**Radio-controlled robot that shoots discs: product brief**

**Who and why**
- For children from five years up, playing indoors. They want a robot character that they drive, pose and fire.
- It rolls about the room, turns on the spot and shoots soft discs from its mouth. Its eyes and chest light up and it makes sounds.

**Volume**
- 100,000 a year.

**Size and mass**
- At most 290 mm high, 220 mm wide and 160 mm deep, with the arms hanging.
- At most 900 g with cells.

**Driving**
- At least 0.2 m/s on fresh cells, on hard floors and short carpet.
- Forward drive cuts out when the robot runs into a wall.
- A wheel or mechanism that a child holds still must not overheat.

**Shooting**
- At least 10 discs a load, filled by a child without tools.
- At least one shot a second.
- A shot carries 3 m across a smooth floor, flight and slide together.

**Handling**
- The arms turn by hand and stay where they are put.
- A 50 N thumb push on the eyes or the chest light must not push them in.

**Fits with**
- Four AA cells (IEC R6), 6 V, reached only with a tool. A cell put in the wrong way round must do no harm.
- A separate 27 MHz handset, which is another project. The robot obeys it from 5 m.

**Standards**
- EN 71-1 for mechanical safety, including projectiles.
- EN 62115 for electric toys.

**Open**
- Mechanisms, materials, processes and suppliers.

The designer's answer:

**What the brief sets**

At 900 g the robot weighs 8.8 N. The hard requirements are the 3 m shot, enough push for carpet, and motors that survive being held.

**1. Throw the disc with a wheel, so that it spins**

The mouth is about 184 mm above the floor, so a disc falls for √(2 × 0.184 / 9.81) = 0.19 s. At 9.4 m/s that is only 1.8 m. The rest must come from gliding and sliding, and a disc glides only if it spins.
- A spring striker gives the speed but no spin, and needs a latch timed to the feed.
- Air pressure leaks away round a ring in an open slot.
- A fast roller against a fixed guide gives speed and spin together.

The roller is 32 mm across and sits directly on a motor at 11,200 rpm. Its rim runs at 18.8 m/s, and a disc rolling along the guide leaves at half that. Discs are foam, 38 mm across with a 14 mm hole and 5 mm thick. The nip is 36 mm.

**2. Put the launcher in the head**

Track, roller and feeder need a deck 120 mm long and 96 mm wide. The torso is only 96 mm deep inside, and a mouth 100 mm up would cut the fall time to 0.14 s. A head of 128 mm takes the deck. The magazine stands up through the crown and brings the height to 260 mm.

**3. Let one disc out at a time**

A crank of 12 mm radius drives a slider through 24 mm. Its pawl pushes the lowest disc into the nip, then slips back under the next on a ramp. The track is 6.5 mm high, 1.3 discs, so the second disc is held back. The feed needs an estimated 3 N; the crank gives 47 mN m / 12 mm = 3.9 N at mid-stroke. At 125 rpm it makes 2.1 strokes a second.

The lid folds back 255° until it lies on the head, so a hand cannot lever its hinge.

**4. Two driven wheels, one gearbox three times**

A steered axle cannot turn on the spot; two wheels with their own motors can. Each 130-size motor gives 1 mN m at 8,000 rpm.
- Two stages of 4:1 would give about 0.7 N a wheel, a sixth of the weight for the pair. That is thin for carpet.
- Three stages, 64:1 at 73% efficiency, give 47 mN m. On a 35 mm tyre that is 2.7 N a wheel, 5.3 N together, at 0.23 m/s.

Stalled at the driver's limit, a wheel gets 79 mN m, so the last teeth carry 79 / 10 = 8 N, an estimated 20 MPa. The tyre's middle is 5.3 mm outside its bearing. With the whole weight on one wheel the 3 mm axle sees 8.8 × 5.3 / 2.65 = 18 MPa in bending. The same gearbox turns the feed crank.

Each mesh pairs acetal with nylon. Two plain rollers carry the toes. Two skids stand 3.5 mm off the floor at the heel, so the robot cannot tip far back.

**5. Feel the wall with the toes**

Each toe has a sprung tab 26 mm wide, standing 2.5 mm proud. It closes a switch after about 1.2 mm of its 2 mm travel. The controller then stops forward drive.

**6. Cells and stalled motors**

The cells lie low in the base, behind a door with a captive M3 screw. Ribs at each plus end pass only the cell's pip, so the flat end of a reversed cell cannot reach the contact and the circuit stays open. The drivers limit drive and feed motors to 0.42 A: 0.42² × 6.7 Ω = 1.2 W of heat. Of the 1.5 W the motor takes at its rated load, 0.84 W leaves as work, so held still it gets nearly twice the usual 0.66 W of heat. The roller's motor, limited to 0.5 A, gets 1.1 W. A resettable fuse guards the supply.

**7. Trap the joints between the shells**

Body and head each split at one upright seam, so the front shells carry the contents and the rears close them. The neck's flange is trapped under the torso roof and keyed. Each arm turns on a flanged peg, and a rubber ring squeezed by a sixth holds it. An arm of about 35 g, with all its mass at the fist's end, would need 29 mN m; the ring should give about 50.

Visor and lens go in from behind. A 50 N push puts 12.5 N on average on the visor's four screws, more on those nearest the thumb, and 25 N on each of the lens's two. The lens's ears see 25 × 5.5 / 4.3 = 32 MPa, about half of polycarbonate's yield of 60 MPa, the notch at the cup not counted.

**Making**

At this volume nearly everything is injection moulded.
- **ABS:** shells, arms, bottom plate, gear cases, deck, covers, battery door, toe tabs and clamp bars, with walls of 1.8 to 2 mm in shells and arms and mostly 1.6 mm elsewhere. The lid is a clear grade.
- **Polycarbonate:** visor, chest lens, magazine.
- **Acetal:** motor pinions, second gears, bushes, launch and front rollers, slider. **Nylon:** first gears, axle gears, crank.
- **Polypropylene** wheels with **TPE** tyres.
- **Steel:** headed and knurled axles and pins; stamped spring-strip contacts; coiled toe springs.
- **Foam:** discs and speaker pad, die-cut.
- **FR4:** the main board.
- **Bought:** motors and their capacitors, cells, lamps, switches, speaker, O-rings, gear pins, connectors, door screw and insert, and 46 tapping screws of one size, 2.6 × 8.

**Cables**

Five plugs, no two alike, meet the board in the torso. Three pairs for roller, feeder and eyes rise through the neck's 30 mm bore and an 8 mm hole in the deck. Leads from cells, power switch, speaker, wheels and toes rise through the legs. The aerial lies in forks round the inside of the chest.

**Assembly and service**

1. Fit lens, lamp and board in the body front.
2. Build the bottom plate: insert, contacts, speaker, switches, both wheel drives, rollers.
3. Lay in toe tabs and springs, then the bottom plate.
4. Build the launcher, slide it into the head front behind the visor, close the head and snap the magazine in.
5. Lay head and arms in the body front, plug in the leads, and screw on the body rear.
6. Fit cells and door, load the discs, pin the lid on.

For service, six screws free the body rear, which carries no wires.

**Check against the brief**

- **Size:** met. 260 mm high, 196 mm wide, 144 mm deep, within 290, 220 and 160 mm.
- **Mass:** about 735 g estimated; to be weighed.
- **Speed:** met by calculation on hard floors, 0.23 m/s against 0.2, at 6 V and a rated load well above that of level rolling; to be measured on carpet. It falls as the cells run down.
- **Carpet:** to be tested; the toe rollers are only 11 mm across. If they dig in, they must be larger.
- **Turning on the spot:** to be tested; these rollers do not swivel but skid sideways. If they drag too hard, castors must replace them.
- **Wall stop:** head-on with the arms hanging, the tabs lead the toes by 2.5 mm and close the switches after 1.2 mm; the switches' spring force has still to be worked out against the wheels' grip, and the cut-out itself is to be tested with the board. **Missed** with an arm within about 13° of level, because the fist meets the wall before the switch closes. A wall struck at a slant of much more than 30°, or an object that fits between the toe tabs, is not felt either. Before release each front roller needs a turn sensor, so that the controller also stops forward drive when the rollers stand still while the wheels are driven; false stops on carpet are to be tested, and so is a slanted wall, along which the robot may slide on with its rollers turning. The sensor's kind, its seat by the roller, and its leads and plug have still to be worked out; the model drawn here does not have it.
- **Held motors:** heat is limited as above; the temperature is to be tested. If it climbs too far, the controller must switch a stalled motor off.
- **Load:** met for the number of discs. Ten discs take 50 mm of a 75.6 mm stack. The lid opens by fingernail at an estimated 6 N, to be tried with children; if it is too stiff, its nib must shrink.
- **Shot rate:** met at the feeder, 2.1 a second against one; the roller's recovery is to be tested.
- **3 m shot:** to be tested; it depends on glide and slide.
- **Arms:** to be tested; the ring's friction is an estimate.
- **Thumb push:** to be tested, above all on the visor's webs.
- **Cells:** met for tool access. A reversed cell stays only 0.3 mm clear of the contact, which is to be tested at the moulding's limits. The contact tongues reach an estimated 1,260 MPa at their stop, so their life is to be tested. With the strips against the end walls, the two tongues of a cell stand out 7 mm together, but the shortest cell, 49.2 mm, leaves 56.6 − 49.2 = 7.4 mm. Its contact then rests on the strips' play in their rails, which the cell itself can push back: **missed** for cells under 56.6 − 7 = 49.6 mm, which may not power the robot. **Missed** too for cells of any length with the lowest pip, 1 mm: the ribs stop the shoulder 4.6 mm from the wall, so the pip ends 4.6 − 1 = 3.6 mm from it, just short of a tongue of 3.5 mm. Before release the contacts need longer tongues and closer rails, worked out together with the stress, the reversed cell's clearance, the lowest pip and the 50.5 − 49.2 = 1.3 mm by which cells differ in length, which the tongues must take up; short cells and low pips are to be tested too. The model drawn here does not yet have these changes: it still has the shorter tongues and looser rails.
- **Radio, 5 m:** to be tested; no board has been built yet.
- **Light and sound:** lamps and speaker are in the model; to be tested with the board.
- **EN 71-1, EN 62115:** to be tested. A 0.5 g disc carries 0.034 J, spin not counted, even at the roller's idle speed of 14,000 rpm. Finger access through the mouth and the open magazine needs a probe test; if the probe reaches the pawl through the magazine, the lid needs a switch that stops the feeder.

design.py (build123d, millimetres) builds the pieces and their assembly, and ends with product, the parts list, where each made piece names the folder of its shop programs. Its other words: bodies: what moves as one, the first standing still; joins: how the copies of a body hold; joints: a tree, each at 0 in the pose drawn; stops: copies that meet at the end of a range; loops: pins that close a linkage; couples: gears, screws, belts and cables; followers: pushed along until they touch; rolls: how it runs on the floor; springs: their two ends; cables: drawn only; order: each copy with the way it comes from, and how far; show: about six seconds of the product at work; along: threaded on before the wire is fixed; pushed: stays until it is moved on; yearly: how many are made in a year; spec: the ratings, loads, sizes and flows of such a product; drives: what moves each axis. Part 1 of 3:

FILE: design.py
"""Radio-controlled toy robot that fires foam discs. It faces -y; its left arm is at +x."""

import math
from functools import cache

from build123d import *


FRONT, REAR = -1, 1  # the two sides of a seam, along y
LEFT, RIGHT = 1, -1  # the robot's own sides, along x
WALL = 2  # of the shells
THIN = 1.6  # inner mouldings
OVERRUN = 6  # how far a half's solids are drawn past its seam
EDGE = 1  # radius of moulded edges

# Base and legs. A plan is (half width at the seam, corner centre x, corner centre |y|, corner radius).
# The back of base, legs and torso is plain between its corners
SKIRT_Z, SKIRT_TOP = 5, 25
BASE_PLAN = {FRONT: (81, 42, 46, 35), REAR: (81, 57, 35, 22)}
TOE_NOTCH_R = 23
BASE_CROWN = [(0, SKIRT_TOP), (7, 32.5), (16, 38), (26, 41)]  # inset, height
STRIPE = [(5.6, 30.5), (5.4, 31.9), (7.9, 33.9), (11, 34.3)]  # inset, height
SIDE_BAR_Z, SIDE_BAR_END, SIDE_BAR_R, SIDE_BAR_PROUD = 16.5, {FRONT: 42, REAR: 31}, 4, 1.5
LEG_Z = (36, 66)
LEG_PLAN = {FRONT: [(66, 35.5, 37, 27.5), (54, 30, 32.5, 21.5)], REAR: [(66, 40, 22, 24), (54, 34, 17, 19)]}
CROTCH_Y = 42
BAND = [(0.5, 39.3), (-1, 40.5), (-1, 49.5), (0.5, 50.7)]  # inset, height
BAND_START_X = 20.5
STUD_Z, STUD_R, STUD_PROUD, STUD_ANGLES = 45, 6, 1.6, (96, 57)

# Torso
HIP_X, HIP_Z, HIP_Y = 56, 62, {FRONT: 44, REAR: 42}
WAIST_X, WAIST_Z = 54.3, 90  # the flank steps in over the hip
CHEST_X, CHEST_Z, ROOF_Z, CHEST_Y = 57.3, 106, 147, {FRONT: 54, REAR: 46}
BROW_LINE = {FRONT: (34, 132.5), REAR: (38, 140)}  # where the slope leaves the roof (|y|), and meets the face (z)
CHEST_CORNER_X = 51
ROOF_DRAFT, SIDE_DRAFT = 2.5, 2  # roof and flanks fall away from the seam
SHOULDER_Z, SHOULDER_PAD = 126, (59.3, 27, 14.5)  # pad: outer x, half length, half height
THIGH_X, THIGH_Y, THIGH_LEAN = (13, 47, 52.5), 52, 14  # inner edge, corner, outer edge; front at the chest; degrees
THIGH_FACET = 1.6  # how far its corner falls back for each mm outward
KNEE_TIP, KNEE_RISE = (27, 61.5), (12, 15)  # lowest point of the knee plate; its edges rise inward and outward, degrees
THIGH_BAR, THIGH_FIELD = [(14.5, 105), (23.7, 105), (23.7, 83), (14.5, 78.3)], [(23, 102.4), (35.5, 102.4), (35.5, 92.3), (23, 89.1)]
KNEE_FIELD = [(14.5, 72.5), (25, 73), (35.5, 80.6), (40, 79.8), (51.3, 79.3), (51.3, 69.3), (27, 63), (14.5, 65.6)]
FIELD_PROUD, THIGH_BAR_PROUD = 0.8, 1.4
TICK_X, TICK_Z, TICK_R = (43.5, 47, 50), (99.3, 94.4), 1  # start, corner, end
BELLY_X, BELLY = 10.5, [(-58.7, 105), (-63.3, 83), (-59, 71)]  # half width; its front as (y, z)
GRILLE, GRILLE_RIB_Z, GRILLE_DEPTH = (8, 86.3, 103), (100.3, 95.7, 91), 1  # half width, bottom, top
BADGE_Z, BADGE = 76.7, ((7.7, 4.5), (6.2, 3.1))
FRAME_X, FRAME_Z, FRAME_Y, FRAME_FIELD = (22.5, 44), (115, 128.5), 58, (18, 9.2)
LENS_Z, LENS_D, LENS_RISE = 126, 25.4, 4.5
LENS_BOSS = [(14.7, 60.5), (17.3, 54), (19, 36)]  # radius, |y|
SLASHES, SLASH_R = [((23, -38.5), (25, -49)), ((35.5, -38.5), (37.5, -49))], 2.6  # (x, y) of both ends
BACK_BAR_X, BACK_BAR_Z, BACK_BAR_R, BACK_BAR_PROUD = 47.5, (124, 136.5), 3.2, 1.8

# Head, about its centre
HEAD_AT, HEAD_R, CHIN_Z, CHIN_R = (0, -4, 193), 64, -44, 6
MASK_DEPTH, RELIEF, RELIEF_EDGE, RELIEF_CORNER = 1.3, 1.5, 0.9, 2
BROW_Z, MASK = 35.5, [(40.5, 26), (47, 2), (40.7, -2), (36.5, -19.5), (42.5, -37.5), (30, -48)]
MUZZLE = [(0, 6), (31, -4), (29, -19), (23.5, -31.5), (0, -33)]
VISOR_Z, VISOR = (29.2, 11.3), [(35.4, 21), (39.5, 8.3), (29.3, 0.3)]  # top and bottom at the middle; the end's corners
MOUTH_W, MOUTH_Z, MOUTH_H = 45, -11.5, 7.2
PENTAGON = [(0, 41), (14.3, 46.5), (10, 56.5)]
CROWN_PANEL, CROWN_PANEL_END = [(24, 24), (45.5, 44)], 28.5  # its edges' angles from the top, at the seam and at the end
EAR_Z = -4  # height of the pod's widest line
EAR = {FRONT: [(0, 66, 37, -19.5), (17, 65, 35.5, -18.5), (34.5, 61.8, 32.5, -16)],
       REAR: [(0, 66, 37, -19.5), (11, 64.5, 36.3, -18.8), (24, 57, 34, -17)]}  # |y|, outer x, top, bottom
EAR_R = 105
EAR_MARKS, EAR_MARK = [(53, 25.5), (55, 17.2), (56.4, 8.9), (57, 0.6), (56.9, -7.7)], (6.4, 6.4)
MARK_DEPTH, EAR_MARK_DEPTH = 0.6, 1
NAPE_STUD_R, NAPE_STUD_PROUD, NAPE_STUD_ANGLE = 10, 0.8, 26  # behind each ear, in degrees from the seam

# Arm, about the shoulder axis at its inner face; it points along -y and its seam is z = 0
ARM_X, ARM_PITCH = 62.5, {LEFT: 7, RIGHT: 24}  # degrees under level
BLOCK_R, BLOCK_END, BLOCK_DOME = 20, 24.5, (2.5, -6, 33, 46)  # dome: centre x, y; radius; half length
PAD_R, PAD_END, PAD_W = 23.5, 11, 28
RIB_X, RIB_R, RIB_PROUD, RIB_SWEEP = (4.5, 20.5), 3.7, 2.7, 44
ARM_MID, ELBOW_D = 15.3, 27
FOREARM_Y, FOREARM_HALF = (38, 67), (16.5, 15)  # from, to; half its width at each end
FOREARM_MARK_Y, FOREARM_MARK, FOREARM_MARK_PITCH = 55, (3.8, 7.5), 5.4
FOREARM_BAR, FOREARM_BAR_R, FOREARM_BAR_PROUD = (46, 58), 4, 1.3
FIST_Y, FIST_R, FIST_HALF, FIST_GROOVES, FIST_GROOVE = 70, 14, 13, (3.5, 7, 10), 0.6
ARM_WALL, ARM_SCREW_Y = 1.8, (-3, -45)
COLLAR_D, COLLAR_X = 27, -2.9
PEG_D, PEG_BORE, PEG_END, PEG_FLANGE_D, PEG_FLANGE_T = 19.4, 12.6, -7.8, 24, 2.6
RING_X, RING_BORE, RING_CORD, RING_GROOVE, SHOULDER_BORE = -5.3, 17, 1.5, (17.2, 2), 19.7  # the friction ring is squeezed by a sixth
ARM_UP, ARM_BACK = 45, 241.5  # degrees from level, at which the forearm meets the ear pod from the front and from behind

# Tapping screws 2.6 x 8 in moulded bosses
SCREW_D, SCREW_L, PILOT_D, PILOT_DEPTH, CLEAR_D = 2.6, 8, 2.1, 7.2, 2.9
BOSS_D, WELL_D, WELL_OUTER, NEST, PIN_DRAFT = 5.4, 5.8, 8.6, 1.2, 0.6
BODY_SCREWS = [(33, -26, 137), (44, -40, 76), (70, -41, 19)]  # where post and well meet
POST_L, WELL_L = 30, 105  # both run on into the wall, and a post is hollow down to it
HEAD_SCREWS = [(41, -14, 33), (53, -10, -18)]
BODY_WEB_WAYS, WEB = [(0, 1), (1, 0), (1, 0)], 0.95  # each boss is tied to the wall that lies this way (x, z)
LIP_W, LIP_H, LIP_PLAY = 0.9, 1.2, 0.1  # the seams' tongues

# Neck, about the head's centre
PLINTH_R, PLINTH_Z = 33, -45.95
NECK_R, NECK_FLANGE_R, NECK_FLANGE_Z, NECK_KEY, NECK_PLAY = 17, 21, (-51.2, -49.15), (4, 20), 0.15
ROOF_PAD_Z, ROOF_PAD_X = 144, 44  # the roof is thicker from the neck out over the upper screws

# Toe bumpers, about the middle of the tab's flange
TOE_Z, TOE_W, TOE_H, TOE_PROUD = 14.7, 26, 7, 2.5
TOE_Y, TOE_L, TOE_TRAVEL, TOE_FLANGE, TOE_PLAY = -64.5, 22, 2, (30, 8.8), 0.2  # its sleeve guides it over 14, more than half its width
TOE_SPRING = dict(wire=0.35, outer=5.4, active_coils=6, free_length=10, fitted_length=7)
TOE_SWITCH, PLUNGER_D, PLUNGER_L, PLUNGER_TRAVEL = 8, 3, 5, 2.5  # the switch closes after 1, and the tab takes it to 1.8
TOE_POST_D, TOE_POST_L = 4.3, 1.8  # seats the spring and presses the plunger

# Bottom plate, cell bay and rollers
PLATE_Z, PLATE_GAP = 7.8, 0.3
PLATE_TOP = PLATE_Z + THIN
PLATE_RIB_X, LEDGE_X, SILL_W = {FRONT: (21, 63), REAR: (20, 55)}, 75.5, 3
KEEL_X, KEEL_Y, KEEL_TOP, CROSS_RIB_END, CROSS_RIB_H = {FRONT: 26.4, REAR: 30.2}, {FRONT: 72, REAR: 53}, 21.4, 73, 5.5
CELL_D, CELL_L, CELL_PIP, CELL_Z, CELL_PITCH, BAY_Y, BAY_HALF, BAY_TOP = 14.3, 50.3, (5.1, 1.2), 16.8, 15.5, -20, 28.3, 24.2  # for AA cells, IEC R6
CELL_Y = [BAY_Y + (k - 1.5) * CELL_PITCH for k in range(4)]
MINUS_STOP, PLUS_STOP, PIP_GAP, PLUS_RIB_W = 2.35, 4.6, 6.4, 3.3  # from the end wall; a free tongue reaches 4.3, so a cell the wrong way round touches none
POLE_MARK_X, POLE_MARK, POLE_MARK_DEPTH = 17, (6, 1.2), 0.4
STRIP, CONTACT_HALF, CONTACT_X, CONTACT_CORNER, CONTACT_BARB, RAIL_STEM = 0.25, 6.85, (-8.9, 7.2), 0.15, 0.55, 0.75
TONGUE_W, TONGUE_TIP_W, TONGUE_SLOT, TONGUE_ROOT, TONGUE_L, TONGUE_ANGLE, TONGUE_R = 5, 2, 2, -5.8, 6.8, 26, 1  # for cells of 49.2 to 50.5
NOSE_ANGLE, NOSE_LIP, SLOT_CORNER = 50, 1, 0.9  # the tongue's end is bent back, and its crest bears on the cell's pole
TAG_W, TAG_END, TAG_HOLE, TAG_HOLE_AT, CONTACT_PILOT = 3.4, 14, 1.5, 12, 2
DOOR_Y, DOOR_HALF, DOOR_SCREW_Y, DOOR_HOOK_X, DOOR_HOOK_W, DOOR_SLIDE, DOOR_RIB = (-58.2, 22), 30.5, 16, 13, 7, 2.8, (15, 27)  # rib: x, half length
DOOR_SCREW, DOOR_SCREW_NECK, DOOR_SCREW_HEAD, DOOR_EYE = (3, 10), (2.2, 6.5), (5.6, 2.4), 2.5  # M3 with a waist: its thread cannot drop through the door's eye
INSERT_D, INSERT_L, INSERT_BOSS_D, INSERT_SEAT, DOOR_SLOT = 4, 4, 7.6, 1, 3.4
INSERT_Z = PLATE_Z - THIN + DOOR_SCREW_NECK[1]
KNURLED_PIN, KNURLED_HEAD, PIN_KNURL = 18, (3.6, 0.8), (-2.9, -0.4)  # length under the head; head; knurl
PIN_EYE = 1.98  # the knurl stands 0.1 proud all round and does the holding; it is drawn plain
CASTOR_AT, CASTOR_D, CASTOR_W, CASTOR_CHEEK = (60, -44), 11, 10, 3.2
SKID_AT, SKID_D, SKID_Z = (42, 46), 8, 3.5  # the tyres stay down while the rollers climb a step of 6

# One gearbox serves both wheels and the feeder: 10 to 40 teeth three times, 64 to 1. Its axes lie along z, the motor behind z = 0
MODULE, PINION_TEETH, WHEEL_TEETH, SHIFT, BACKLASH, DEDENDUM, ROOT_ROUND = 0.5, 10, 40, 0.3, 0.06, 1.35, 0.2
CENTRES = 12.45  # the bearings' play opens a stage to 12.7 at most, where more than one pair of teeth still bears
STAGE = WHEEL_TEETH / PINION_TEETH
SECOND_X, FIRST_X, MOTOR_X = CENTRES, 2 * CENTRES, 3 * CENTRES
GEAR_FACE, GEAR_WEB, PINION_FACE, GEAR_FOOT, GEAR_STEP, GEAR_HUB_D, END_PLAY = 2, 1.4, 5.2, 2.4, 2.8, 3.8, 0.2
PINION_Z, PINION_L, AXLE_GEAR_Z, AXLE_GEAR_FACE = 2.2, 8, 8.6, 3.6
PIN_D, PIN_L, PIN_Z, RUNNING, SLIDING, TIGHT = 2, 16, -1.6, 0.2, 0.3, 0.06  # play of plastic on steel, and on plastic; interference
CASE_R, CASE_END, CASE_H, SLEEVE_D, SLEEVE_END = 12.6, 47.3, 14, 6.4, 18
BUSH_D, BUSH_L, BUSH_FLANGE, BUSH_SEAT_D = 5.4, 4.4, 1, 8.4
PIN_BOSS_D, PIN_TIGHT, PIN_SLIP, PIN_LEAD = 4.4, 0.02, 0.1, 0.5  # bushes and gear pins are pressed in; the cover slips over the pins
COVER_SCREW, MOUNT_SCREW, PEG = (6.3, 14), (29.5, 14), (2.4, 3)
FOOT_X, FOOT_SCREW_Y, FOOT_END = -1.5, 20.5, 24
AXLE_D, AXLE_L, AXLE_Z, AXLE_COLLAR, KNURLS = 3, 27, -1.3, (5, 1), ((9.9, 12.3), (23.5, 26.5))  # knurled up to 3.15; drawn plain
MOTOR_D, MOTOR_FLATS, MOTOR_L, MOTOR_NOSE, MOTOR_TAIL, SHAFT_D, SHAFT_L = 20.1, 15.1, 25, (6.15, 1.7), (9.9, 2.3), 2, 9.4  # the standard 130 motor
MOTOR_TAG_Y, SOCKET_H, SOCKET_WALL, CAPACITOR = 7.5, 12, 1.7, (5, 2, 0.5, 4)  # capacitor: diameter, thickness, lead, offset
HOOK_W, HOOK_T, HOOK_BARB, HOOK_PLAY = 5, 1.4, 0.6, 0.2
DRIVE_X, AXLE_Y, TYRE_D, TYRE_W, RIM_D, WHEEL_Z, WHEEL_W, RIM_RIDGE = 32, 15, 35, 6.4, 30, 19.8, 7, (0.7, 1.6)  # ridge: height, width

# Launcher, about the point of the deck's top under the head's centre
DECK_Z = MOUTH_Z + 0.4  # the disc passes over the mouth's sill
DISC_D, DISC_HOLE, DISC_T, DISCS = 38, 14, 5, 11
SHOT_Y = -62
MAGAZINE_Y, TUBE_D, TUBE_TOP, LID_T = 25, 45, 75.6, 2
TUBE_BORE, BORE_DRAFT, SPIGOT_D, SPIGOT_H, BARB, BARB_H, BARB_W = 40.4, 0.55, 43, 8, 0.7, 3, 6
HINGE_Y, HINGE_R, HINGE_LUG, HINGE_L, HINGE_FLARE, LID_OPEN = 26.2, 2.5, 9.6, KNURLED_PIN, (15, 15), 255  # the lid folds back until it lies on the head
LID_SKIRT, NIB_W, NIB, NIB_Z = 3.5, 3.4, 0.45, -1.5  # the nib snaps into the tube's catch, and lets go at about 6 N
LID_LIP = (10, 2)  # for the nail: width, reach
CATCH_W, CATCH_L, CATCH_Y, CATCH_SLOT = 7, 12, -22, 1.2  # a sprung tongue of the tube's wall, flat outside so that it clears the head
DECK = [(22.5, -47.5), (34, -47.5), (48, -24), (48, 24), (34, 47.5), (14, 57.5), (5, 60)]
BEARERS = [(11, 33), (23.5, 20)]  # x, and y of the front edge
NOSE_HALF, DECK_NOSE_R, COVER_NOSE_R, DECK_RIB_X, DECK_RIB_Y, DECK_GRIP = 22.5, 60.2, 59.3, 29, 41, 3
TRACK_HALF, TRACK_H, GUIDE_X = 20, 6.5, -19.5  # the track is 1.3 discs high
TRACK_SCREWS, WIRE_HOLE = [(24, -30), (26.5, 34)], (36, -23, 8)
ROLLER_X, ROLLER_D, ROLLER_H, ROLLER_RIBS, ROLLER_HUB_D = 32.5, 32, 4.5, 36, 4.4  # the nip is 2 less than a disc, which leaves at 8 to 10 m/s
FEED_Z, CRANK_R, CRANK_PIN_D, CRANK_DISC_R = -10, 12, 4, 15
SLIDER_Z, SLIDER_T, SLIDER_W, SLIDER_Y, PAWL_W, PAWL_H = -3.9, 2, 11, (-28, 57), 3, 2.8  # the pawl's ramp rises at 18 degrees
PAWL_Y = MAGAZINE_Y + TRACK_HALF + 1.5  # at home it is clear of a disc that lies against the track's end
CLAMP_SPAN, CLAMP_PAD, KEEPER_Y = 37, 3, 27

# Lamps, speaker, switch and board
LED_D, LED_FLANGE_D, LED_SOCKET_D = 5, 5.8, 7.6
EYE_AT, EYE_Y, VISOR_FLANGE = (20, 17), -46, 2
VISOR_EAR_X, VISOR_EAR_OUT, VISOR_WEB_W, VISOR_WEB = (20, 14), 6, 5.6, (3.4, 5.2)  # on the upper and lower edge; the screw's distance from that edge, and the web's from the screw
LENS_SKIRT, LENS_EAR_X, LENS_EAR_W, LENS_LED = 17.5, 18.5, 10, 10
SPEAKER_Y, SPEAKER_D, SPEAKER_T, SOUND_RINGS, SOUND_HOLE_D = 38.5, 28, 4, ((0, 1), (4.5, 6), (9, 12)), 2
SPEAKER_TAG, SPEAKER_PAD_D, SPEAKER_PAD_T, PAD_SQUEEZE = (4, 10), 12, 2, 0.6
SPEAKER_CLAMP = SPEAKER_T + SPEAKER_PAD_T - PAD_SQUEEZE + CLAMP_PAD
SWITCH_AT, SWITCH_SPAN, SWITCH_KNOB, SWITCH_KNOB_L, SWITCH_TRAVEL, SWITCH_PLATE = (-48, -22, 17.4), 19, 3, 11, 3, 0.5
BOARD_AT, BOARD, BOARD_HOLES, BOARD_CORNER = (0, -36, 102), (72, 52, 1.6), (31, 20), 2
PH, XH, PLUG_GRIP = (2, 3.9, 4.5, 6), (2.5, 4.9, 5.75, 7), 2  # JST series: pitch, length beyond the pins, depth, height
SOCKETS = {"chest": ((2, 21), 2, PH), "cell": ((16, -21), 2, XH), "drive": ((-17, -21), 4, PH), "toe": ((0, -21), 5, PH), "head": ((-14, 21), 6, PH)}  # place, pins, series; no two alike
AERIAL_AT, AERIAL_Y, AERIAL_FORKS, WIRE_D = (33, 6), -38, ((39, 131), (45, 92)), 1.2


def slope(degrees):
    return math.tan(math.radians(degrees))


def polar(radius, degrees, centre=(0, 0)):
    return centre[0] + radius * math.cos(math.radians(degrees)), centre[1] + radius * math.sin(math.radians(degrees))


def across(y):
    """The plane at y whose own x and y are x and z; it looks forward."""
    return Plane.XZ.offset(-y)


def symmetric(half):
    """The outline of which this is the half at +x."""
    return [*half, *((-x, z) for x, z in reversed(half) if x)]


def paired(faces):
    """These faces and their mirror images at -x."""
    return [*faces, *(((-p[0], *p[1:]), (-n[0], *n[1:])) for p, n in faces if n[0])]


def through(a, b):
    """The face along x through two (y, z) points; the solid lies to the left of the way from a to b."""
    return (0, *a), (0, b[1] - a[1], a[0] - b[0])


def faceted(faces, inset=0.0, radius=0.0):
    """A block trimmed by flat faces, each a point and its outward normal."""
    with BuildPart() as block:
        Box(600, 600, 600)
        for point, normal in faces:
            normal = Vector(normal).normalized()
            split(bisect_by=Plane(Vector(point) - normal * inset, z_dir=normal), keep=Keep.BOTTOM)
        if radius:
            fillet(block.edges(), radius)
    return block.part


def polygon(points, corner=0.0):
    turning = sum(a[0] * b[1] - a[1] * b[0] for a, b in zip(points, [*points[1:], points[0]]))
    with BuildSketch() as outline:
        with BuildLine():
            Polyline(*(points if turning > 0 else points[::-1]), close=True)
        make_face()
        if corner:
            fillet(outline.vertices(), corner)
    return outline.sketch


def rectangle(width, height, centre=(0, 0), corner=0.0):
    x, y = centre
    return polygon([(x + i * width / 2, y + k * height / 2) for i, k in ((-1, -1), (1, -1), (1, 1), (-1, 1))], corner)


def grown(outline, amount):
    if not amount:
        return outline
    with BuildSketch() as larger:
        add(outline)
        offset(amount=amount, kind=Kind.INTERSECTION, mode=Mode.REPLACE)
    return larger.sketch


def drafted(outline, plane, height, draft=1.0):
    """An outline raised from a plane; it narrows as it rises, or widens if the draft is negative."""
    with BuildPart() as prism:
        loft([plane * outline, plane.offset(height) * grown(outline, -abs(height) * slope(draft))], ruled=True)
    return prism.part


def turned(profile, plane=Plane.XY):
    """A profile of (radius, height) points turned about the plane's normal."""
    with BuildPart() as solid:
        revolve(Plane.XZ * polygon(profile), Axis.Z)
    return plane * solid.part


def rod(plane, diameter, start, end, draft=0.0):
    """A round post or pin along the plane's normal, of that diameter at start; it widens toward end by the draft."""
    far = diameter / 2 + abs(end - start) * slope(draft)
    return turned([(0, start), (diameter / 2, start), (far, end), (0, end)], plane)


def capsule(a, b, radius):
    a, b = Vector(a), Vector(b)
    with BuildPart() as bead:
        with BuildSketch(Plane.XZ):
            with Locations((0, (b - a).length / 2)):
                SlotCenterToCenter((b - a).length, 2 * radius, rotation=90)
            split(bisect_by=Plane.YZ)
        revolve(axis=Axis.Z)
    way = (b - a).normalized()
    return Plane(a, x_dir=Vector(0, 0, -1) + way * way.Z if way.Z < 1 else (0, -1, 0), z_dir=way) * bead.part


def ball(radius, centre=(0, 0, 0)):
    return Plane(centre, x_dir=(0, 0, -1), z_dir=(1, 0, 0)) * Solid.make_sphere(radius)


def common(*solids, less=()):
    """What these solids share, less the others."""
    with BuildPart() as shared:
        add(solids[0])
        for solid in solids[1:]:
            add(solid, mode=Mode.INTERSECT)
        if less:
            add(list(less), mode=Mode.SUBTRACT)
    return shared.part


def both_sides(*solids):
    return [copy for solid in solids for copy in (solid, solid.mirror(Plane.YZ))]


def keep(side):
    """Which part of a split by Plane.XZ lies on that side."""
    return Keep.TOP if side == FRONT else Keep.BOTTOM


def circle(diameter, centre=(0, 0)):
    with BuildSketch() as outline:
        with Locations(centre):
            Circle(diameter / 2)
    return outline.sketch


def level(z, x=0.0, y=0.0, up=1):
    """A level plane at that height, looking up or down."""
    return Plane((x, y, z), x_dir=(1, 0, 0), z_dir=(0, 0, up))


def facing(point, way):
    """A plane through the point that looks along +y or -y."""
    return Plane(point, x_dir=(-way, 0, 0), z_dir=(0, way, 0))


def slab(x, y, z):
    """A block between these pairs of coordinates."""
    return Solid.make_box(*(abs(b - a) for a, b in (x, y, z)), Plane((min(x), min(y), min(z))))


def wall(x, y, z, draft=PIN_DRAFT):
    """A rib between these pairs of coordinates that narrows from the first z to the second."""
    return drafted(rectangle(abs(x[1] - x[0]), abs(y[1] - y[0]), (sum(x) / 2, sum(y) / 2)), level(z[0]), z[1] - z[0], draft)


# A screwed joint is a plane on the face where the two pieces meet; it looks toward the screw's head.

def post(joint, length):
    return rod(joint, BOSS_D, 0, -length, PIN_DRAFT)


def pilot(joint, depth=PILOT_DEPTH):
    """The hole in which the screw cuts its thread, with a lead-in."""
    mouth = PILOT_D / 2 + PILOT_DEPTH / 2 * slope(PIN_DRAFT)
    return turned([(0, 0.1), (PILOT_D / 2 + 0.4, 0.1), (mouth, -0.3), (mouth - depth * slope(PIN_DRAFT), -depth), (0, -depth)], joint)


def post_cores(joints, room):
    """Pilots that run on to the wall of that room, so that no solid post marks the outside."""
    return [common(pilot(joint, POST_L), room) for joint in joints]


def well(joint, start, end):
    """The tube that takes a screw down to its post."""
    near, far = (WELL_OUTER / 2 + z * slope(PIN_DRAFT) for z in (start, end))
    return turned([(0, start), (near, start), (far, end), (0, end)], joint)


def well_bores(joint, length):
    """The room for screw and driver, the hole for the shank, and the nest that centres the post."""
    nest = BOSS_D / 2 + 0.1
    return turned([(0, -NEST - 0.1), (nest + 0.3, -NEST - 0.1), (nest, 0.4 - NEST), (nest, 0), (CLEAR_D / 2, 0), (CLEAR_D / 2, THIN), (WELL_D / 2, THIN),
                   (WELL_D / 2 + length * slope(PIN_DRAFT), length), (0, length)], joint)


def body_joints():
    return [facing((hand * x, y, z), REAR) for x, y, z in BODY_SCREWS for hand in (LEFT, RIGHT)]


def head_joints():
    return [facing((hand * x, y, z), REAR) for x, y, z in HEAD_SCREWS for hand in (LEFT, RIGHT)]


def arm_joints():
    return [level(0, ARM_MID, y, -1) for y in ARM_SCREW_Y]


def board_plane():
    return facing(BOARD_AT, REAR)


def board_joints():
    return [facing((i * BOARD_HOLES[0], BOARD_AT[1], BOARD_AT[2] + k * BOARD_HOLES[1]), REAR) for i in (1, -1) for k in (1, -1)]


def lens_joints():
    return [facing((hand * LENS_EAR_X, LENS_SKIRT - THIN - LENS_BOSS[0][1], LENS_Z), REAR) for hand in (LEFT, RIGHT)]


def visor_joints():
    """Two above the visor and two below it; the y of each plane points at the visor."""
    joints = []
    for x, crest, (end_x, end_z), out in zip(VISOR_EAR_X, VISOR_Z, (VISOR[0], VISOR[-1]), (1, -1)):
        radius = (end_x ** 2 + (crest - end_z) ** 2) / (2 * (crest - end_z))
        for hand in (LEFT, RIGHT):
            angle = math.degrees(math.acos(hand * x / radius))
            (u, z), (i, k) = polar(radius + out * VISOR_EAR_OUT, angle, (0, crest - radius)), polar(out, angle)
            y = PILOT_DEPTH - math.sqrt((HEAD_R - MASK_DEPTH - WALL) ** 2 - u ** 2 - z ** 2)
            joints.append(Plane((u, y, z), x_dir=(k, 0, -i), z_dir=(0, 1, 0)))
    return joints


def speaker_joints():
    return [level(PLATE_TOP + SPEAKER_CLAMP, hand * CLAMP_SPAN / 2, SPEAKER_Y) for hand in (LEFT, RIGHT)]


def switch_joints():
    x, y, z = SWITCH_AT
    return [level(z, x, y + side * SWITCH_SPAN / 2) for side in (FRONT, REAR)]


def foot_joints():
    return [level(TYRE_D / 2 + FOOT_X, hand * (DRIVE_X + CASE_H / 2), AXLE_Y + side * FOOT_SCREW_Y) for hand in (LEFT, RIGHT) for side in (FRONT, REAR)]


def door_joint():
    return level(PLATE_Z, 0, DOOR_SCREW_Y, -1)


def cover_joints():
    return [level(CASE_H, COVER_SCREW[0], side * COVER_SCREW[1]) for side in (1, -1)]


def track_joints():
    return [level(TRACK_H, hand * x, y) for x, y in TRACK_SCREWS for hand in (LEFT, RIGHT)]


def feed_joints():
    return [level(FEED_Z, -MOUNT_SCREW[0], side * MOUNT_SCREW[1]) for side in (FRONT, REAR)]


def keeper_joints():
    return [level(SLIDER_Z - RUNNING - CLAMP_PAD, hand * CLAMP_SPAN / 2, KEEPER_Y, -1) for hand in (LEFT, RIGHT)]


# ---------------------------------------------------------------- the outer bodies

def flank_angle(plan):
    """How far the straight flank of a plan turns in from the seam."""
    width, x, y, radius = plan
    return math.degrees(math.acos(radius / math.hypot(width - x, y)) - math.atan2(y, width - x))


def plan_section(plan, side, z, inset=0.0, notch=0.0, crotch=0.0):
    """A level section of the base or legs: flank, round corner, then a hollow between the toes, a crotch or a straight back."""
    width, x, y, radius = plan
    flank = flank_angle(plan)
    shrink = max(inset - radius + 3, 0)
    centre, radius = (x - shrink, y - shrink), radius - inset + shrink
    last = 180 - math.degrees(math.acos(x / (plan[3] + notch))) if notch else 180 - math.degrees(math.asin((crotch - inset - y) / radius)) if crotch else 90
    start, middle, end = (polar(radius, a, centre) for a in (flank, (flank + last) / 2, last))
    seam = (start[0] + (start[1] + OVERRUN) * slope(flank), -OVERRUN)
    right, left = ([(hand * u, side * v) for u, v in (seam, start, middle, end)] for hand in (LEFT, RIGHT))
    with BuildSketch(Plane.XY.offset(z)) as section:
        with BuildLine():
            Polyline(left[1], left[0], right[0], right[1])
            ThreePointArc(*right[1:])
            if notch:
                ThreePointArc(right[3], (0, side * (y + math.sqrt((plan[3] + notch) ** 2 - x ** 2) - notch - inset)), left[3])
            else:
                Line(right[3], left[3])
            ThreePointArc(*left[:0:-1])
        make_face()
    return section.sketch


def base_section(side, z, inset):
    return plan_section(BASE_PLAN[side], side, z, inset, notch=TOE_NOTCH_R if side == FRONT else 0)


def leg_plan(side, z):
    share = (z - LEG_Z[0]) / (LEG_Z[1] - LEG_Z[0])
    return tuple(a + (b - a) * share for a, b in zip(*LEG_PLAN[side]))


def leg_section(side, z, inset):
    return plan_section(leg_plan(side, z), side, z, inset, crotch=CROTCH_Y if side == FRONT else 0)


def lofted(sections, ruled=True):
    with BuildPart() as solid:
        loft(sections, ruled=ruled)
    return solid.part


def chest_faces(side, inset):
    lean, fall, (ridge, brow), face = side * slope(SIDE_DRAFT), side * slope(ROOF_DRAFT), BROW_LINE[side], CHEST_Y[side]
    ridge_z = ROOF_Z - ridge * slope(ROOF_DRAFT)
    return paired([
        ((CHEST_X, 0, 0), (1, lean, 0)), ((0, 0, ROOF_Z), (0, fall, 1)), ((0, 0, CHEST_Z), (0, side * slope(1), -1)),
        ((0, side * face, 0), (0, side, 0)), ((0, -side * (OVERRUN + inset), 0), (0, -side, 0)),
        ((0, side * face, brow), (0, side * (ridge_z - brow), face - ridge)),
        ((CHEST_CORNER_X + 1, 0, ROOF_Z), (1, lean + fall, 1)),
        ((CHEST_CORNER_X, side * face, 0), (1, side * 0.6, 0)),
        ((CHEST_CORNER_X, side * face, brow), (1.1, side * (ridge_z - brow) / (face - ridge), 1))])


def hip_faces(side, inset):
    return paired([
        ((HIP_X, 0, 0), (1, side * slope(SIDE_DRAFT), 0)), ((0, 0, HIP_Z), (0, side * slope(1), -1)), ((0, 0, CHEST_Z + 9), (0, 0, 1)),
        ((0, side * HIP_Y[side], 0), (0, side, 0)), ((0, -side * (OVERRUN + inset), 0), (0, -side, 0)),
        ((HIP_X - 4, side * HIP_Y[side], 0), (1, side, 0))])


def waist_faces(side):
    """What the waist takes off the hip's flank, above a sloping ledge."""
    return [((WAIST_X, 0, 0), (-1, -side * slope(1), 0)), ((WAIST_X, 0, WAIST_Z), (-1, -side * slope(SIDE_DRAFT), -1))]


def thigh_y(z):
    return -THIGH_Y - (CHEST_Z - z) * slope(THIGH_LEAN)


def thigh_front():
    lean = slope(THIGH_LEAN)
    return [((0, -THIGH_Y, CHEST_Z), (0, -1, lean)), ((THIGH_X[1], -THIGH_Y, CHEST_Z), (THIGH_FACET, -1, lean)), ((0, 6 - CROTCH_Y, 0), (0, 1, 0))]


def thigh_faces():
    tip = (KNEE_TIP[0], thigh_y(KNEE_TIP[1]), KNEE_TIP[1])
    return [*thigh_front(), ((THIGH_X[0], -THIGH_Y, 0), (-1, -slope(2), 0)), ((THIGH_X[2], -THIGH_Y, 0), (1, -slope(2), 0)), ((0, 0, CHEST_Z + 7), (0, 0, 1)),
            (tip, (-slope(KNEE_RISE[0]), -slope(1), -1)), (tip, (slope(KNEE_RISE[1]), -slope(1), -1))]


def belly_faces():
    top, knee, foot = BELLY
    return paired([through(top, knee), through(knee, foot), ((0, *top), (0, -slope(25), 1)), ((0, *foot), (0, -slope(3), -1)),
                   ((BELLY_X, *knee), (1, -0.5, 0.1)), ((0, 4 - CROTCH_Y, 0), (0, 1, 0))])


def frame_faces():
    lean = -slope(30)
    return [((0, -FRAME_Y, 0), (0, -1, 0)), ((0, 5 - CHEST_Y[FRONT], 0), (0, 1, 0)),
            ((FRAME_X[0], -FRAME_Y, 0), (-1, lean, 0)), ((FRAME_X[1], -FRAME_Y, 0), (1, lean, 0)),
            ((0, -FRAME_Y, FRAME_Z[0]), (0, lean, -1)), ((0, -FRAME_Y, FRAME_Z[1]), (0, lean, 1))]


def lens_boss(inset):
    (r0, y0), (r1, y1), (r2, y2) = LENS_BOSS
    with BuildPart() as boss:
        with BuildSketch():
            with BuildLine():
                Spline((r0 - 0.7 * inset, inset - y0), (r1 - inset, 0.3 * inset - y1), (r2 - inset, -y2))
                Polyline((r2 - inset, -y2), (r2 - inset + 0.1, 6 - y2), (0, 6 - y2), (0, inset - y0), (r0 - 0.7 * inset, inset - y0))
            make_face()
        revolve(axis=Axis.Y)
    return Location((0, 0, LENS_Z), (0, 90, 0)) * boss.part


@cache
def body_form(side, inset=0.0):
    """Base, legs and torso on one side of the seam; with an inset, the room inside them, open below."""
    radius = 0 if inset else EDGE
    crown = [base_section(side, z - inset * down, i + inset * inward) for (i, z), inward, down in zip(BASE_CROWN, (1, 0.63, 0.4, 0.2), (0.4, 0.77, 0.92, 1))]
    with BuildPart() as form:
        loft(crown)
        extrude(crown[0], SKIRT_TOP + (50 if inset else 0), dir=(0, 0, -1))
        add(lofted([leg_section(side, z, 1.07 * inset) for z in (LEG_Z[0] - 2 * inset, LEG_Z[1] + inset)]))
        add(common(faceted(hip_faces(side, inset), inset, radius), less=both_sides(faceted(waist_faces(side), -inset))))
        add(faceted(chest_faces(side, inset), inset, radius))
        if side == FRONT:
            add(both_sides(faceted(thigh_faces(), inset, radius / 2)))
            add(faceted(belly_faces(), inset, radius))
            add(both_sides(faceted(frame_faces(), inset, radius / 2)))
            add(lens_boss(inset))
    return form.part


def chest_reliefs():
    """The raised fields, slashes and ribs of the front."""
    ridge, brow = BROW_LINE[FRONT]
    rise = (ROOF_Z - ridge * slope(ROOF_DRAFT) - brow) / (CHEST_Y[FRONT] - ridge)
    fields = [common(drafted(polygon(field), across(-HIP_Y[FRONT] - 2), 20, 1.5), faceted(thigh_front(), -proud))
              for field, proud in ((THIGH_BAR, THIGH_BAR_PROUD), (THIGH_FIELD, FIELD_PROUD), (KNEE_FIELD, FIELD_PROUD))]
    plate = drafted(rectangle(*FRAME_FIELD, (sum(FRAME_X) / 2, sum(FRAME_Z) / 2), 0.8), across(0.2 - FRAME_Y), 0.7, 10)
    slashes = [capsule(*((x, y, brow + (y + CHEST_Y[FRONT]) * rise - 0.85 * SLASH_R) for x, y in ends), SLASH_R + 0.4) for ends in SLASHES]
    start, corner, end = TICK_X
    ticks = [capsule((start, thigh_y(z) + 0.4, z), (corner - 0.2, thigh_y(z) + 0.4, z), TICK_R) for z in TICK_Z]
    ticks += [capsule((corner - 0.2, thigh_y(z) + 0.5, z), (end - 1.1, thigh_y(z) + THIGH_FACET * (end - corner), z), TICK_R - 0.05) for z in TICK_Z]
    return both_sides(*fields, plate, *slashes, *ticks)


def belly_y(z):
    (y0, z0), (y1, z1) = BELLY[:2] if z > BELLY[1][1] else BELLY[1:]
    return y0 + (y1 - y0) * (z - z0) / (z1 - z0)


def stud(side, angle):
    _, x, y, radius = leg_plan(side, STUD_Z)
    lean = math.radians(17)
    u, v = polar(radius - BAND[1][0] - (STUD_R - STUD_PROUD) * math.cos(lean), angle, (x, y))
    return ball(STUD_R, (u, side * v, STUD_Z - (STUD_R - STUD_PROUD) * math.sin(lean)))


def skirt_plane(side):
    """The lower edge of the skirt, which rises from the seam for draft."""
    return Plane((0, 0, SKIRT_Z), z_dir=(0, -side * slope(0.7), 1))


@cache
def body_skin(side):
    """The outside of one body shell, with every relief."""
    flank = slope(flank_angle(BASE_PLAN[side]))
    bar = capsule(*((BASE_PLAN[side][0] - y * flank + SIDE_BAR_PROUD - SIDE_BAR_R, side * y, SIDE_BAR_Z) for y in (-OVERRUN, SIDE_BAR_END[side])), SIDE_BAR_R)
    band = lofted([leg_section(side, z, inset) for inset, z in BAND])
    pad_x, pad_y, pad_z = SHOULDER_PAD
    pad = faceted([((pad_x, 0, 0), (1, side * slope(1), 0)), ((CHEST_X - 6, 0, 0), (-1, 0, 0)), ((0, side * pad_y, 0), (0, side, 0)), ((0, -side * OVERRUN, 0), (0, -side, 0)),
                   *(((pad_x, 0, SHOULDER_Z + up * pad_z), (0.3, side * slope(2), up)) for up in (1, -1))], radius=EDGE)
    with BuildPart() as skin:
        add(body_form(side))
        add(lofted([base_section(side, z, inset) for inset, z in STRIPE]))
        add(both_sides(common(band, faceted([((BAND_START_X, side * LEG_PLAN[side][0][2], 0), (-1, side * slope(2), 0))]))))
        add(both_sides(bar, pad, *(stud(side, angle) for angle in STUD_ANGLES)))
        if side == FRONT:
            half, bottom, top = GRILLE
            add(chest_reliefs())
            add(common(drafted(rectangle(2 * half, top - bottom, (0, (top + bottom) / 2), 0.8), across(BELLY[0][0] + 2), 9, -2),
                       less=[faceted(belly_faces()[:1], GRILLE_DEPTH)]), mode=Mode.SUBTRACT)
            add([capsule(*((x, belly_y(z) + 1.3, z) for x in (1.8 - half, half - 1.8)), 1.2) for z in GRILLE_RIB_Z])
            with BuildSketch(across(BELLY[2][0] + 1), mode=Mode.PRIVATE) as badge:
                with Locations((0, BADGE_Z)):
                    Ellipse(*BADGE[0])
                    Ellipse(*BADGE[1], mode=Mode.SUBTRACT)
            add(common(extrude(badge.sketch, 8, mode=Mode.PRIVATE), faceted(belly_faces()[1:2], -0.5)))
        else:
            bar = capsule(*((BACK_BAR_X, CHEST_Y[REAR] + BACK_BAR_PROUD - BACK_BAR_R, z) for z in BACK_BAR_Z), BACK_BAR_R)
            add(both_sides(bar))
        split(bisect_by=Plane.XZ, keep=keep(side))
        split(bisect_by=skirt_plane(side))
    return skin.part


def ear_pod(side, inset):
    sections = []
    for k, (y, x, top, bottom) in enumerate(EAR[side]):
        centre, radius, top, bottom = x - EAR_R, EAR_R - inset, top - inset, bottom + inset
        arc = [(centre + math.sqrt(radius ** 2 - (z - EAR_Z) ** 2), z) for z in (top, EAR_Z, bottom)]
        with BuildSketch(across(side * (y - inset * k / 2))) as section:
            with BuildLine():
                ThreePointArc(*arc)
                Polyline(arc[2], (HEAD_R / 2 + 8, bottom), (HEAD_R / 2 + 8, top), arc[0])
            make_face()
            if not inset:
                fillet(section.vertices().sort_by(Axis.X)[2:], EDGE)
        sections.append(section.sketch)
    with BuildPart() as pod:
        loft(sections)
        if not inset:
            fillet(pod.faces().sort_by(Axis.Y)[0 if side == FRONT else -1].edges(), 0.8 * EDGE)
    return pod.part


@cache
def head_form(side, inset=0.0):
    """The ball of the head with its flat chin and ear pods, on one side of the seam; with an inset, the room inside."""
    with BuildPart() as form:
        add(ball(HEAD_R - inset))
        split(bisect_by=Plane((0, 0, CHIN_Z + inset), z_dir=(0, -side * slope(1), 1)))
        fillet(form.faces().filter_by(GeomType.PLANE).edges(), CHIN_R - inset)
        split(bisect_by=Plane.XZ, keep=keep(side))
        add(both_sides(ear_pod(side, inset)))
    return form.part


def on_face(point, apex, y):
    """Where the line from the apex (y, z) through that (x, z) of the face crosses the plane at y."""
    x, z = point
    own = -math.sqrt(max(HEAD_R ** 2 - x * x - z * z, 25 ** 2))
    share = (y - apex[0]) / (own - apex[0])
    return x * share, apex[1] + (z - apex[1]) * share


def face_field(half, apex, crest=None, grow=0.0, corner=0.0):
    """A field of the face, with walls that lean toward the apex; with a crest its top edge is an arc."""
    sections = []
    for y in (-HEAD_R - 4, -12):
        points = [on_face(point, apex, y) for point in symmetric(half)]
        with BuildSketch() as section:
            with BuildLine():
                Polyline(*points, close=not crest)
                if crest:
                    ThreePointArc(points[-1], on_face((0, crest), apex, y), points[0])
            make_face()
            if corner:
                fillet(section.vertices(), corner)
        sections.append(across(y) * grown(section.sketch, grow))
    return lofted(sections)


def mask_field(grow=0.0):
    return face_field(MASK, (250, -5), BROW_Z, grow)


def muzzle_field(grow=0.0):
    return face_field(MUZZLE, (-250, -14), grow=grow)


def rounded_relief(field):
    """What a field raises on the head, with every edge rounded but the seam."""
    with BuildPart() as relief:
        add(common(field, ball(HEAD_R + RELIEF), less=[ball(HEAD_R - 1)]))
        fillet([edge for edge in relief.edges() if edge.position_at(0.5).length > HEAD_R + RELIEF - 0.01 and abs(edge.position_at(0.5).Y) > 0.1], RELIEF_EDGE)
    return relief.part


def crown_panel(side):
    sections = [across(side * y) * polygon([polar(r, 90 - edge[k]) for r, edge in ((45, CROWN_PANEL[0]), (75, CROWN_PANEL[0]), (75, CROWN_PANEL[1]), (45, CROWN_PANEL[1]))])
                for k, y in enumerate((0, CROWN_PANEL_END))]
    with BuildPart() as field:
        loft(sections, ruled=True)
        fillet(field.faces().sort_by(Axis.Y)[0 if side == FRONT else -1].edges().sort_by(SortBy.LENGTH)[-2:], RELIEF_CORNER)
    return rounded_relief(field.part)


def visor_outline():
    top, tip = VISOR[0], VISOR[-1]
    with BuildSketch() as outline:
        with BuildLine():
            Polyline(*VISOR)
            Polyline(*((-x, z) for x, z in VISOR))
            ThreePointArc(top, (0, VISOR_Z[0]), (-top[0], top[1]))
            ThreePointArc(tip, (0, VISOR_Z[1]), (-tip[0], tip[1]))
        make_face()
    return outline.sketch


def visor_prism(grow):
    """The visor's outline along y, narrowing toward the front."""
    return drafted(grown(visor_outline(), grow + 0.4), across(-40), 26, 1.5)


@cache
def head_skin(side):
    with BuildPart() as skin:
        add(head_form(side))
        add(both_sides(crown_panel(side)))
        if side == FRONT:
            add(rounded_relief(face_field(PENTAGON, (-150, 48), corner=RELIEF_CORNER)))
            add(common(mask_field(), less=[ball(HEAD_R - MASK_DEPTH), muzzle_field()]), mode=Mode.SUBTRACT)
            add(both_sides(*(drafted(rectangle(*EAR_MARK, at, 0.6), across(EAR_MARK_DEPTH - EAR[FRONT][-1][0]), EAR_MARK_DEPTH + 0.1, -5) for at in EAR_MARKS)), mode=Mode.SUBTRACT)
        else:
            add(both_sides(ball(NAPE_STUD_R, (*polar(HEAD_R + NAPE_STUD_PROUD - NAPE_STUD_R, NAPE_STUD_ANGLE), 0))))
    return skin.part


def round_back(radius, end, x_from, x_to):
    """A block along x, round about the shoulder axis at the back and square toward the hand, with draft from the seam."""
    with BuildPart() as block:
        with BuildSketch(Plane.YZ.offset(x_from)):
            with BuildLine():
                ThreePointArc((0, radius), polar(radius, 45), polar(radius, -15))
                Polyline(polar(radius, -15), (-end - 0.1, polar(radius, -15)[1]), (radius * slope(1.5) - end, radius), (0, radius))
            make_face()
        extrude(amount=x_to - x_from)
        split(bisect_by=Plane((x_from + 0.2, 0, 0), z_dir=(1, 0, -slope(1))))
        split(bisect_by=Plane((x_to - 0.2, 0, 0), z_dir=(-1, 0, -slope(1))))
    return block.part


def forearm_faces(inset):
    (start, end), (wide, narrow) = FOREARM_Y, FOREARM_HALF
    taper, lean = (wide - narrow) / (end - start), slope(1.5)
    return [((0, -start, 0), (0, 1, lean)), ((0, -end, 0), (0, -1, lean)), ((0, -start, wide - 0.5), (0, -taper, 1)), ((0, 0, -OVERRUN - inset), (0, 0, -1)),
            *(((ARM_MID + hand * wide, -start, 0), (hand, -taper, lean)) for hand in (LEFT, RIGHT))]


def fist(inset):
    """A ball about an axis along x, ringed with grooves for the fingers."""
    half, radius = FIST_HALF - inset, FIST_R - inset
    with BuildPart() as hand:
        with BuildSketch():
            Ellipse(half, radius)
            split(bisect_by=Plane.XZ, keep=Keep.BOTTOM)
            if not inset:
                for x in FIST_GROOVES:
                    r = radius * math.sqrt(1 - (x / half) ** 2) - FIST_GROOVE
                    for side in (LEFT, RIGHT):
                        add(polygon([(side * x, r), (side * (x + 2.2), r + 2 - x / 6), (side * (x - 0.5), r + 2)][::side]), mode=Mode.SUBTRACT)
        revolve(axis=Axis.X)
    return Location((ARM_MID, -FIST_Y, 0), (-90, 0, 0)) * hand.part


@cache
def arm_form(inset=0.0):
    """The upper half of the left arm; with an inset, the room inside it."""
    x, y, radius, length = BLOCK_DOME
    with BuildPart() as dome:
        with BuildSketch():
            with BuildLine():
                for end in (inset - length, length - inset):
                    Bezier((0, end), (radius - inset, end), (radius - inset, 0), weights=(1, math.sqrt(0.5), 1))  # a quarter of an ellipse
                Line((0, inset - length), (0, length - inset))
            make_face()
        revolve(axis=Axis.Y)
    block = common(round_back(BLOCK_R - inset, BLOCK_END - inset, inset, x + radius + 1),
                   Location((x, y, 0), (0, 90, 0)) * dome.part.fuse(Solid.make_box(80, 80, 40, Plane((-40, -40, -40)))))
    pad = round_back(PAD_R - inset, PAD_END - inset, inset - 0.4, PAD_W - inset)
    with BuildPart() as form:
        add(block if inset else block.fillet(EDGE, [edge for edge in block.edges() if edge.bounding_box().max.Y < EDGE - BLOCK_END and edge.center().Z > 0]))
        add(pad if inset else pad.fillet(1.5 * EDGE, [edge for edge in pad.edges() if edge.center().Z > 0 and (edge.center().Y < -1 or edge.bounding_box().size.X < 1)]))
        add(rod(Plane((ARM_MID, 0, 0), x_dir=(0, 0, -1), z_dir=(0, -1, 0)), ELBOW_D - 2 * inset, BLOCK_END - 5, FOREARM_Y[0] + 5))
        add(faceted(forearm_faces(inset), inset, 0 if inset else 2 * EDGE))
        add(fist(inset))
        if inset:
            add(rod(Plane((ARM_MID, 0, 0), x_dir=(0, 0, -1), z_dir=(0, -1, 0)), 2 * (FIST_HALF - inset) - 3, FOREARM_Y[1] - 5, FIST_Y))
    return form.part


@cache
def arm_skin():
    (start, end), (wide, narrow) = FOREARM_Y, FOREARM_HALF
    bars = [capsule(*((ARM_MID + hand * (wide + (narrow - wide) * (y - start) / (end - start) + FOREARM_BAR_PROUD - FOREARM_BAR_R), -y, 0) for y in FOREARM_BAR), FOREARM_BAR_R)
            for hand in (LEFT, RIGHT)]
    reach = PAD_R + RIB_PROUD - RIB_R
    with BuildPart() as rib:
        with BuildSketch():
            with Locations(Location((0, reach, 0), -90)):
                Circle(RIB_R)
        revolve(axis=Axis.X, revolution_arc=RIB_SWEEP)
        add(Rot(RIB_SWEEP, 0, 0) * Location((0, reach, 0), (0, 0, -90)) * Solid.make_sphere(RIB_R, angle1=0))
    with BuildPart() as skin:
        add(arm_form())
        add(bars)
        add([Pos(x, 0, 0) * rib.part for x in RIB_X])
        split(bisect_by=Plane.XY)
    return skin.part


# ---------------------------------------------------------------- shells

def seam_outline(room):
    with BuildPart():
        return Plane.XZ.to_local_coords(section(room, Plane.XZ, mode=Mode.PRIVATE).face())


def seam_lip(form, width, height, gaps, hollow=False):
    """The inner part of the front wall at the seam, raised toward the rear, except in the gaps (width, height, centre)."""
    outer, inner = (seam_outline(form(FRONT, inset)) for inset in (WALL - width, WALL))
    with BuildPart() as lip:
        with BuildSketch(Plane.XZ):
            add(outer)
            add([rectangle(*gap) for gap in gaps], mode=Mode.SUBTRACT)
            if hollow:
                add(inner, mode=Mode.SUBTRACT)
        extrude(amount=height, dir=(0, 1, 0))
    return lip.part


def tongue(form, gaps):
    return seam_lip(form, LIP_W, LIP_H, gaps, hollow=True)


def rebate(form, gaps):
    return seam_lip(form, LIP_W + LIP_PLAY, LIP_H + 2 * LIP_PLAY, [(w - 1, h - 1, at) for w, h, at in gaps])


def base_wall_y(side, x):
    """|y| of the skirt's inside at x."""
    _, centre_x, centre_y, radius = BASE_PLAN[side]
    return centre_y + math.sqrt((radius - WALL) ** 2 - (x - centre_x if side == FRONT else max(x - centre_x, 0)) ** 2)

def plate_groove(side):
    """The bottom plate's rim lies on a sill that runs all round the skirt, under a ledge along each flank and ribs at toe and heel."""
    _, _, run, radius = BASE_PLAN[side]
    top = faceted([((0, side * (run + radius - WALL), PLATE_Z - 0.1), (0, -side * slope(PIN_DRAFT), 1))])
    opening = lofted([base_section(side, z, WALL + SILL_W) for z in (0, PLATE_TOP)])
    sill = common(top, less=[opening, slab((-DOOR_HALF, DOOR_HALF), (DOOR_Y[0] - 0.4, 0), (0, PLATE_TOP))])
    ledge = rectangle(6, 1.2, (LEDGE_X + 3, PLATE_TOP + 0.65 + run * slope(PIN_DRAFT)))
    ribs = [slab((x - 1, x + 1), (side * (base_wall_y(side, x) - 3), side * (base_wall_y(side, x) + 2)), (PLATE_TOP + 0.05, PLATE_TOP + 5)) for x in PLATE_RIB_X[side]]
    return [sill, *both_sides(drafted(ledge, across(side * 0.5), -side * run, -PIN_DRAFT), *ribs)]


def neck_notch():
    """The roof's opening for the neck, and the slot for its key."""
    radius, y = NECK_R + NECK_PLAY, HEAD_AT[1]
    with BuildPart() as notch:
        with BuildSketch(level(ROOF_PAD_Z - 2)):
            add(circle(2 * radius, (0, y)))
            add(polygon(symmetric([(radius - 0.2, y - 2), (radius + 0.3, 0)])))
            add(rectangle(NECK_KEY[0] + 2 * NECK_PLAY, NECK_KEY[1] + NECK_PLAY, (0, y - (NECK_KEY[1] + NECK_PLAY) / 2)))
        extrude(amount=10)
    return notch.part


BODY_LIP_GAPS = [(60, 20, (0, ROOF_Z)), (200, 32, (0, SHOULDER_Z)), (200, 120, (0, PLATE_TOP - 58))]
HEAD_LIP_GAPS = [(36, 20, (0, HEAD_R)), (74, 20, (0, CHIN_Z))]


def boss_webs(side, screws, ways, length):
    """A web from each screw boss to the wall that lies that way (x, z)."""
    webs = []
    for (x, y, z), (i, k) in zip(screws, ways):
        start = y - NEST - 0.5 if side == FRONT else LIP_H + 1
        webs.append(drafted(rectangle(14, WEB, (7, 0)), Plane((x, start, z), x_dir=(i, 0, k), z_dir=(0, side, 0)), length, -PIN_DRAFT))
    return both_sides(*webs)


def body_fittings(side):
    """What both body shells have inside: a groove for the plate, webs at the bosses, and a level pad over the neck's flange."""
    pad = faceted(paired([((0, 0, ROOF_PAD_Z), (0, -side * slope(0.7), -1)), ((ROOF_PAD_X, 0, ROOF_PAD_Z), (1, -side * slope(2), -1.5))]))
    return [*plate_groove(side), *boss_webs(side, BODY_SCREWS, BODY_WEB_WAYS, 55), pad]


def body_openings():
    return [neck_notch(), *both_sides(rod(Plane((0, 0, SHOULDER_Z), x_dir=(0, 0, 1), z_dir=(1, 0, 0)), SHOULDER_BORE, CHEST_CORNER_X, ARM_X))]


def toe_prism(grow):
    """The toe tab's section along y, from its flange forward."""
    return drafted(rectangle(TOE_W + 2 * grow, TOE_H + 2 * grow, (BASE_PLAN[FRONT][1], TOE_Z), 0.8 + grow), across(TOE_Y), TOE_L, PIN_DRAFT)


def aerial_forks():
    """Slotted ribs round the board, into which the aerial is pushed: it runs level in the upper pair and upright in the lower."""
    forks = []
    for (x, z), way in zip(AERIAL_FORKS, ((1, 0, 0), (0, 0, 1))):
        tip = Plane((x, AERIAL_Y + 2, z), x_dir=way, z_dir=(0, -1, 0))
        forks.append(common(drafted(rectangle(1.1, 4.4), tip, 26, -PIN_DRAFT), less=[drafted(rectangle(2 * THIN, WIRE_D + 0.05), tip, 2 + WIRE_D / 2, 1)]))
    return both_sides(*forks)


@cache
def make_body_front():
    room = body_form(FRONT, WALL)
    sleeve = drafted(rectangle(TOE_W + 3.2, TOE_H + 3, (BASE_PLAN[FRONT][1], TOE_Z), 1.5), across(TOE_Y), TOE_L - 4, -PIN_DRAFT)
    joints = [*body_joints(), *board_joints(), *lens_joints()]
    with BuildPart() as shell:
        add(body_skin(FRONT))
        add(common(room, less=[*body_fittings(FRONT), *(post(joint, POST_L) for joint in joints), *both_sides(sleeve), *aerial_forks()]), mode=Mode.SUBTRACT)
        add(tongue(body_form, BODY_LIP_GAPS))
        add(post_cores(joints, room), mode=Mode.SUBTRACT)
        add([*body_openings(), *both_sides(toe_prism(TOE_PLAY))], mode=Mode.SUBTRACT)
        add(rod(facing((0, -LENS_BOSS[0][1], LENS_Z), REAR), LENS_D + 0.3, -1, 6, 1), mode=Mode.SUBTRACT)
    return shell.part


@cache
def make_body_rear():
    """It carries nothing that is wired, and so comes off freely."""
    wells = [well(joint, -joint.origin.Y - 1, WELL_L) for joint in body_joints()]
    with BuildPart() as shell:
        add(body_skin(REAR))
        add(common(body_form(REAR, WALL), less=[*body_fittings(REAR), *wells]), mode=Mode.SUBTRACT)
        add(rebate(body_form, BODY_LIP_GAPS), mode=Mode.SUBTRACT)
        add([well(joint, -NEST, 2 * LIP_H - joint.origin.Y) for joint in body_joints()])
        add([well_bores(joint, WELL_L) for joint in body_joints()], mode=Mode.SUBTRACT)
        add(body_openings(), mode=Mode.SUBTRACT)
    return shell.part


def neck(side):
    """Plinth, spigot and flange under the chin, on one side of the seam; the roof of the torso lies between plinth and flange."""
    (low, high), lean = NECK_FLANGE_Z, side * slope(0.7)
    with BuildPart() as collar:
        add(common(rod(Plane.XY, 2 * PLINTH_R, PLINTH_Z - 1, CHIN_Z + 1), faceted([((0, 0, PLINTH_Z), (0, lean, -1))])))
        add(common(rod(Plane.XY, 2 * NECK_FLANGE_R, low - 1, high + 1), faceted([((0, 0, low), (0, lean, -1)), ((0, 0, high), (0, lean, 1))])))
        add(rod(Plane.XY, 2 * NECK_R, high - 1, CHIN_Z))
        split(bisect_by=Plane.XZ, keep=keep(side))
        if side == FRONT:
            add(slab((-NECK_KEY[0] / 2, NECK_KEY[0] / 2), (-NECK_KEY[1], 1 - NECK_R), (high - 1, PLINTH_Z + 1)))
    return collar.part


def deck_claws(side):
    """Slotted ribs that take the corners of the launcher's deck."""
    rib = drafted(rectangle(THIN, 13, (DECK_RIB_X, DECK_Z - 1.5)), across(side * DECK_RIB_Y), -side * 20, -PIN_DRAFT)
    slot = slab((0, HEAD_R), (side * (DECK_RIB_Y - 1), side * (DECK_RIB_Y + DECK_GRIP)), (DECK_Z - THIN - 0.05, DECK_Z + 0.15))
    return both_sides(common(rib, less=[slot]))


def deck_bearers():
    """Deep ribs that stand on the back of the head under the magazine's wall, and take a blow on its lid off the deck."""
    ribs = []
    for x, y in BEARERS:
        top = DECK_Z - THIN - (DECK[-1][1] - y) * slope(0.55)
        ribs.append(drafted(rectangle(1.1, top - CHIN_Z, (x, (top + CHIN_Z) / 2)), across(y), y - HEAD_R, -0.55))
    return both_sides(*ribs)


def head_webs(side):
    return boss_webs(side, HEAD_SCREWS, [(x, z) for x, _, z in HEAD_SCREWS], 40)


def neck_bore():
    return rod(Plane.XY, 2 * (NECK_R - WALL), NECK_FLANGE_Z[0] - 2, CHIN_Z + 4)
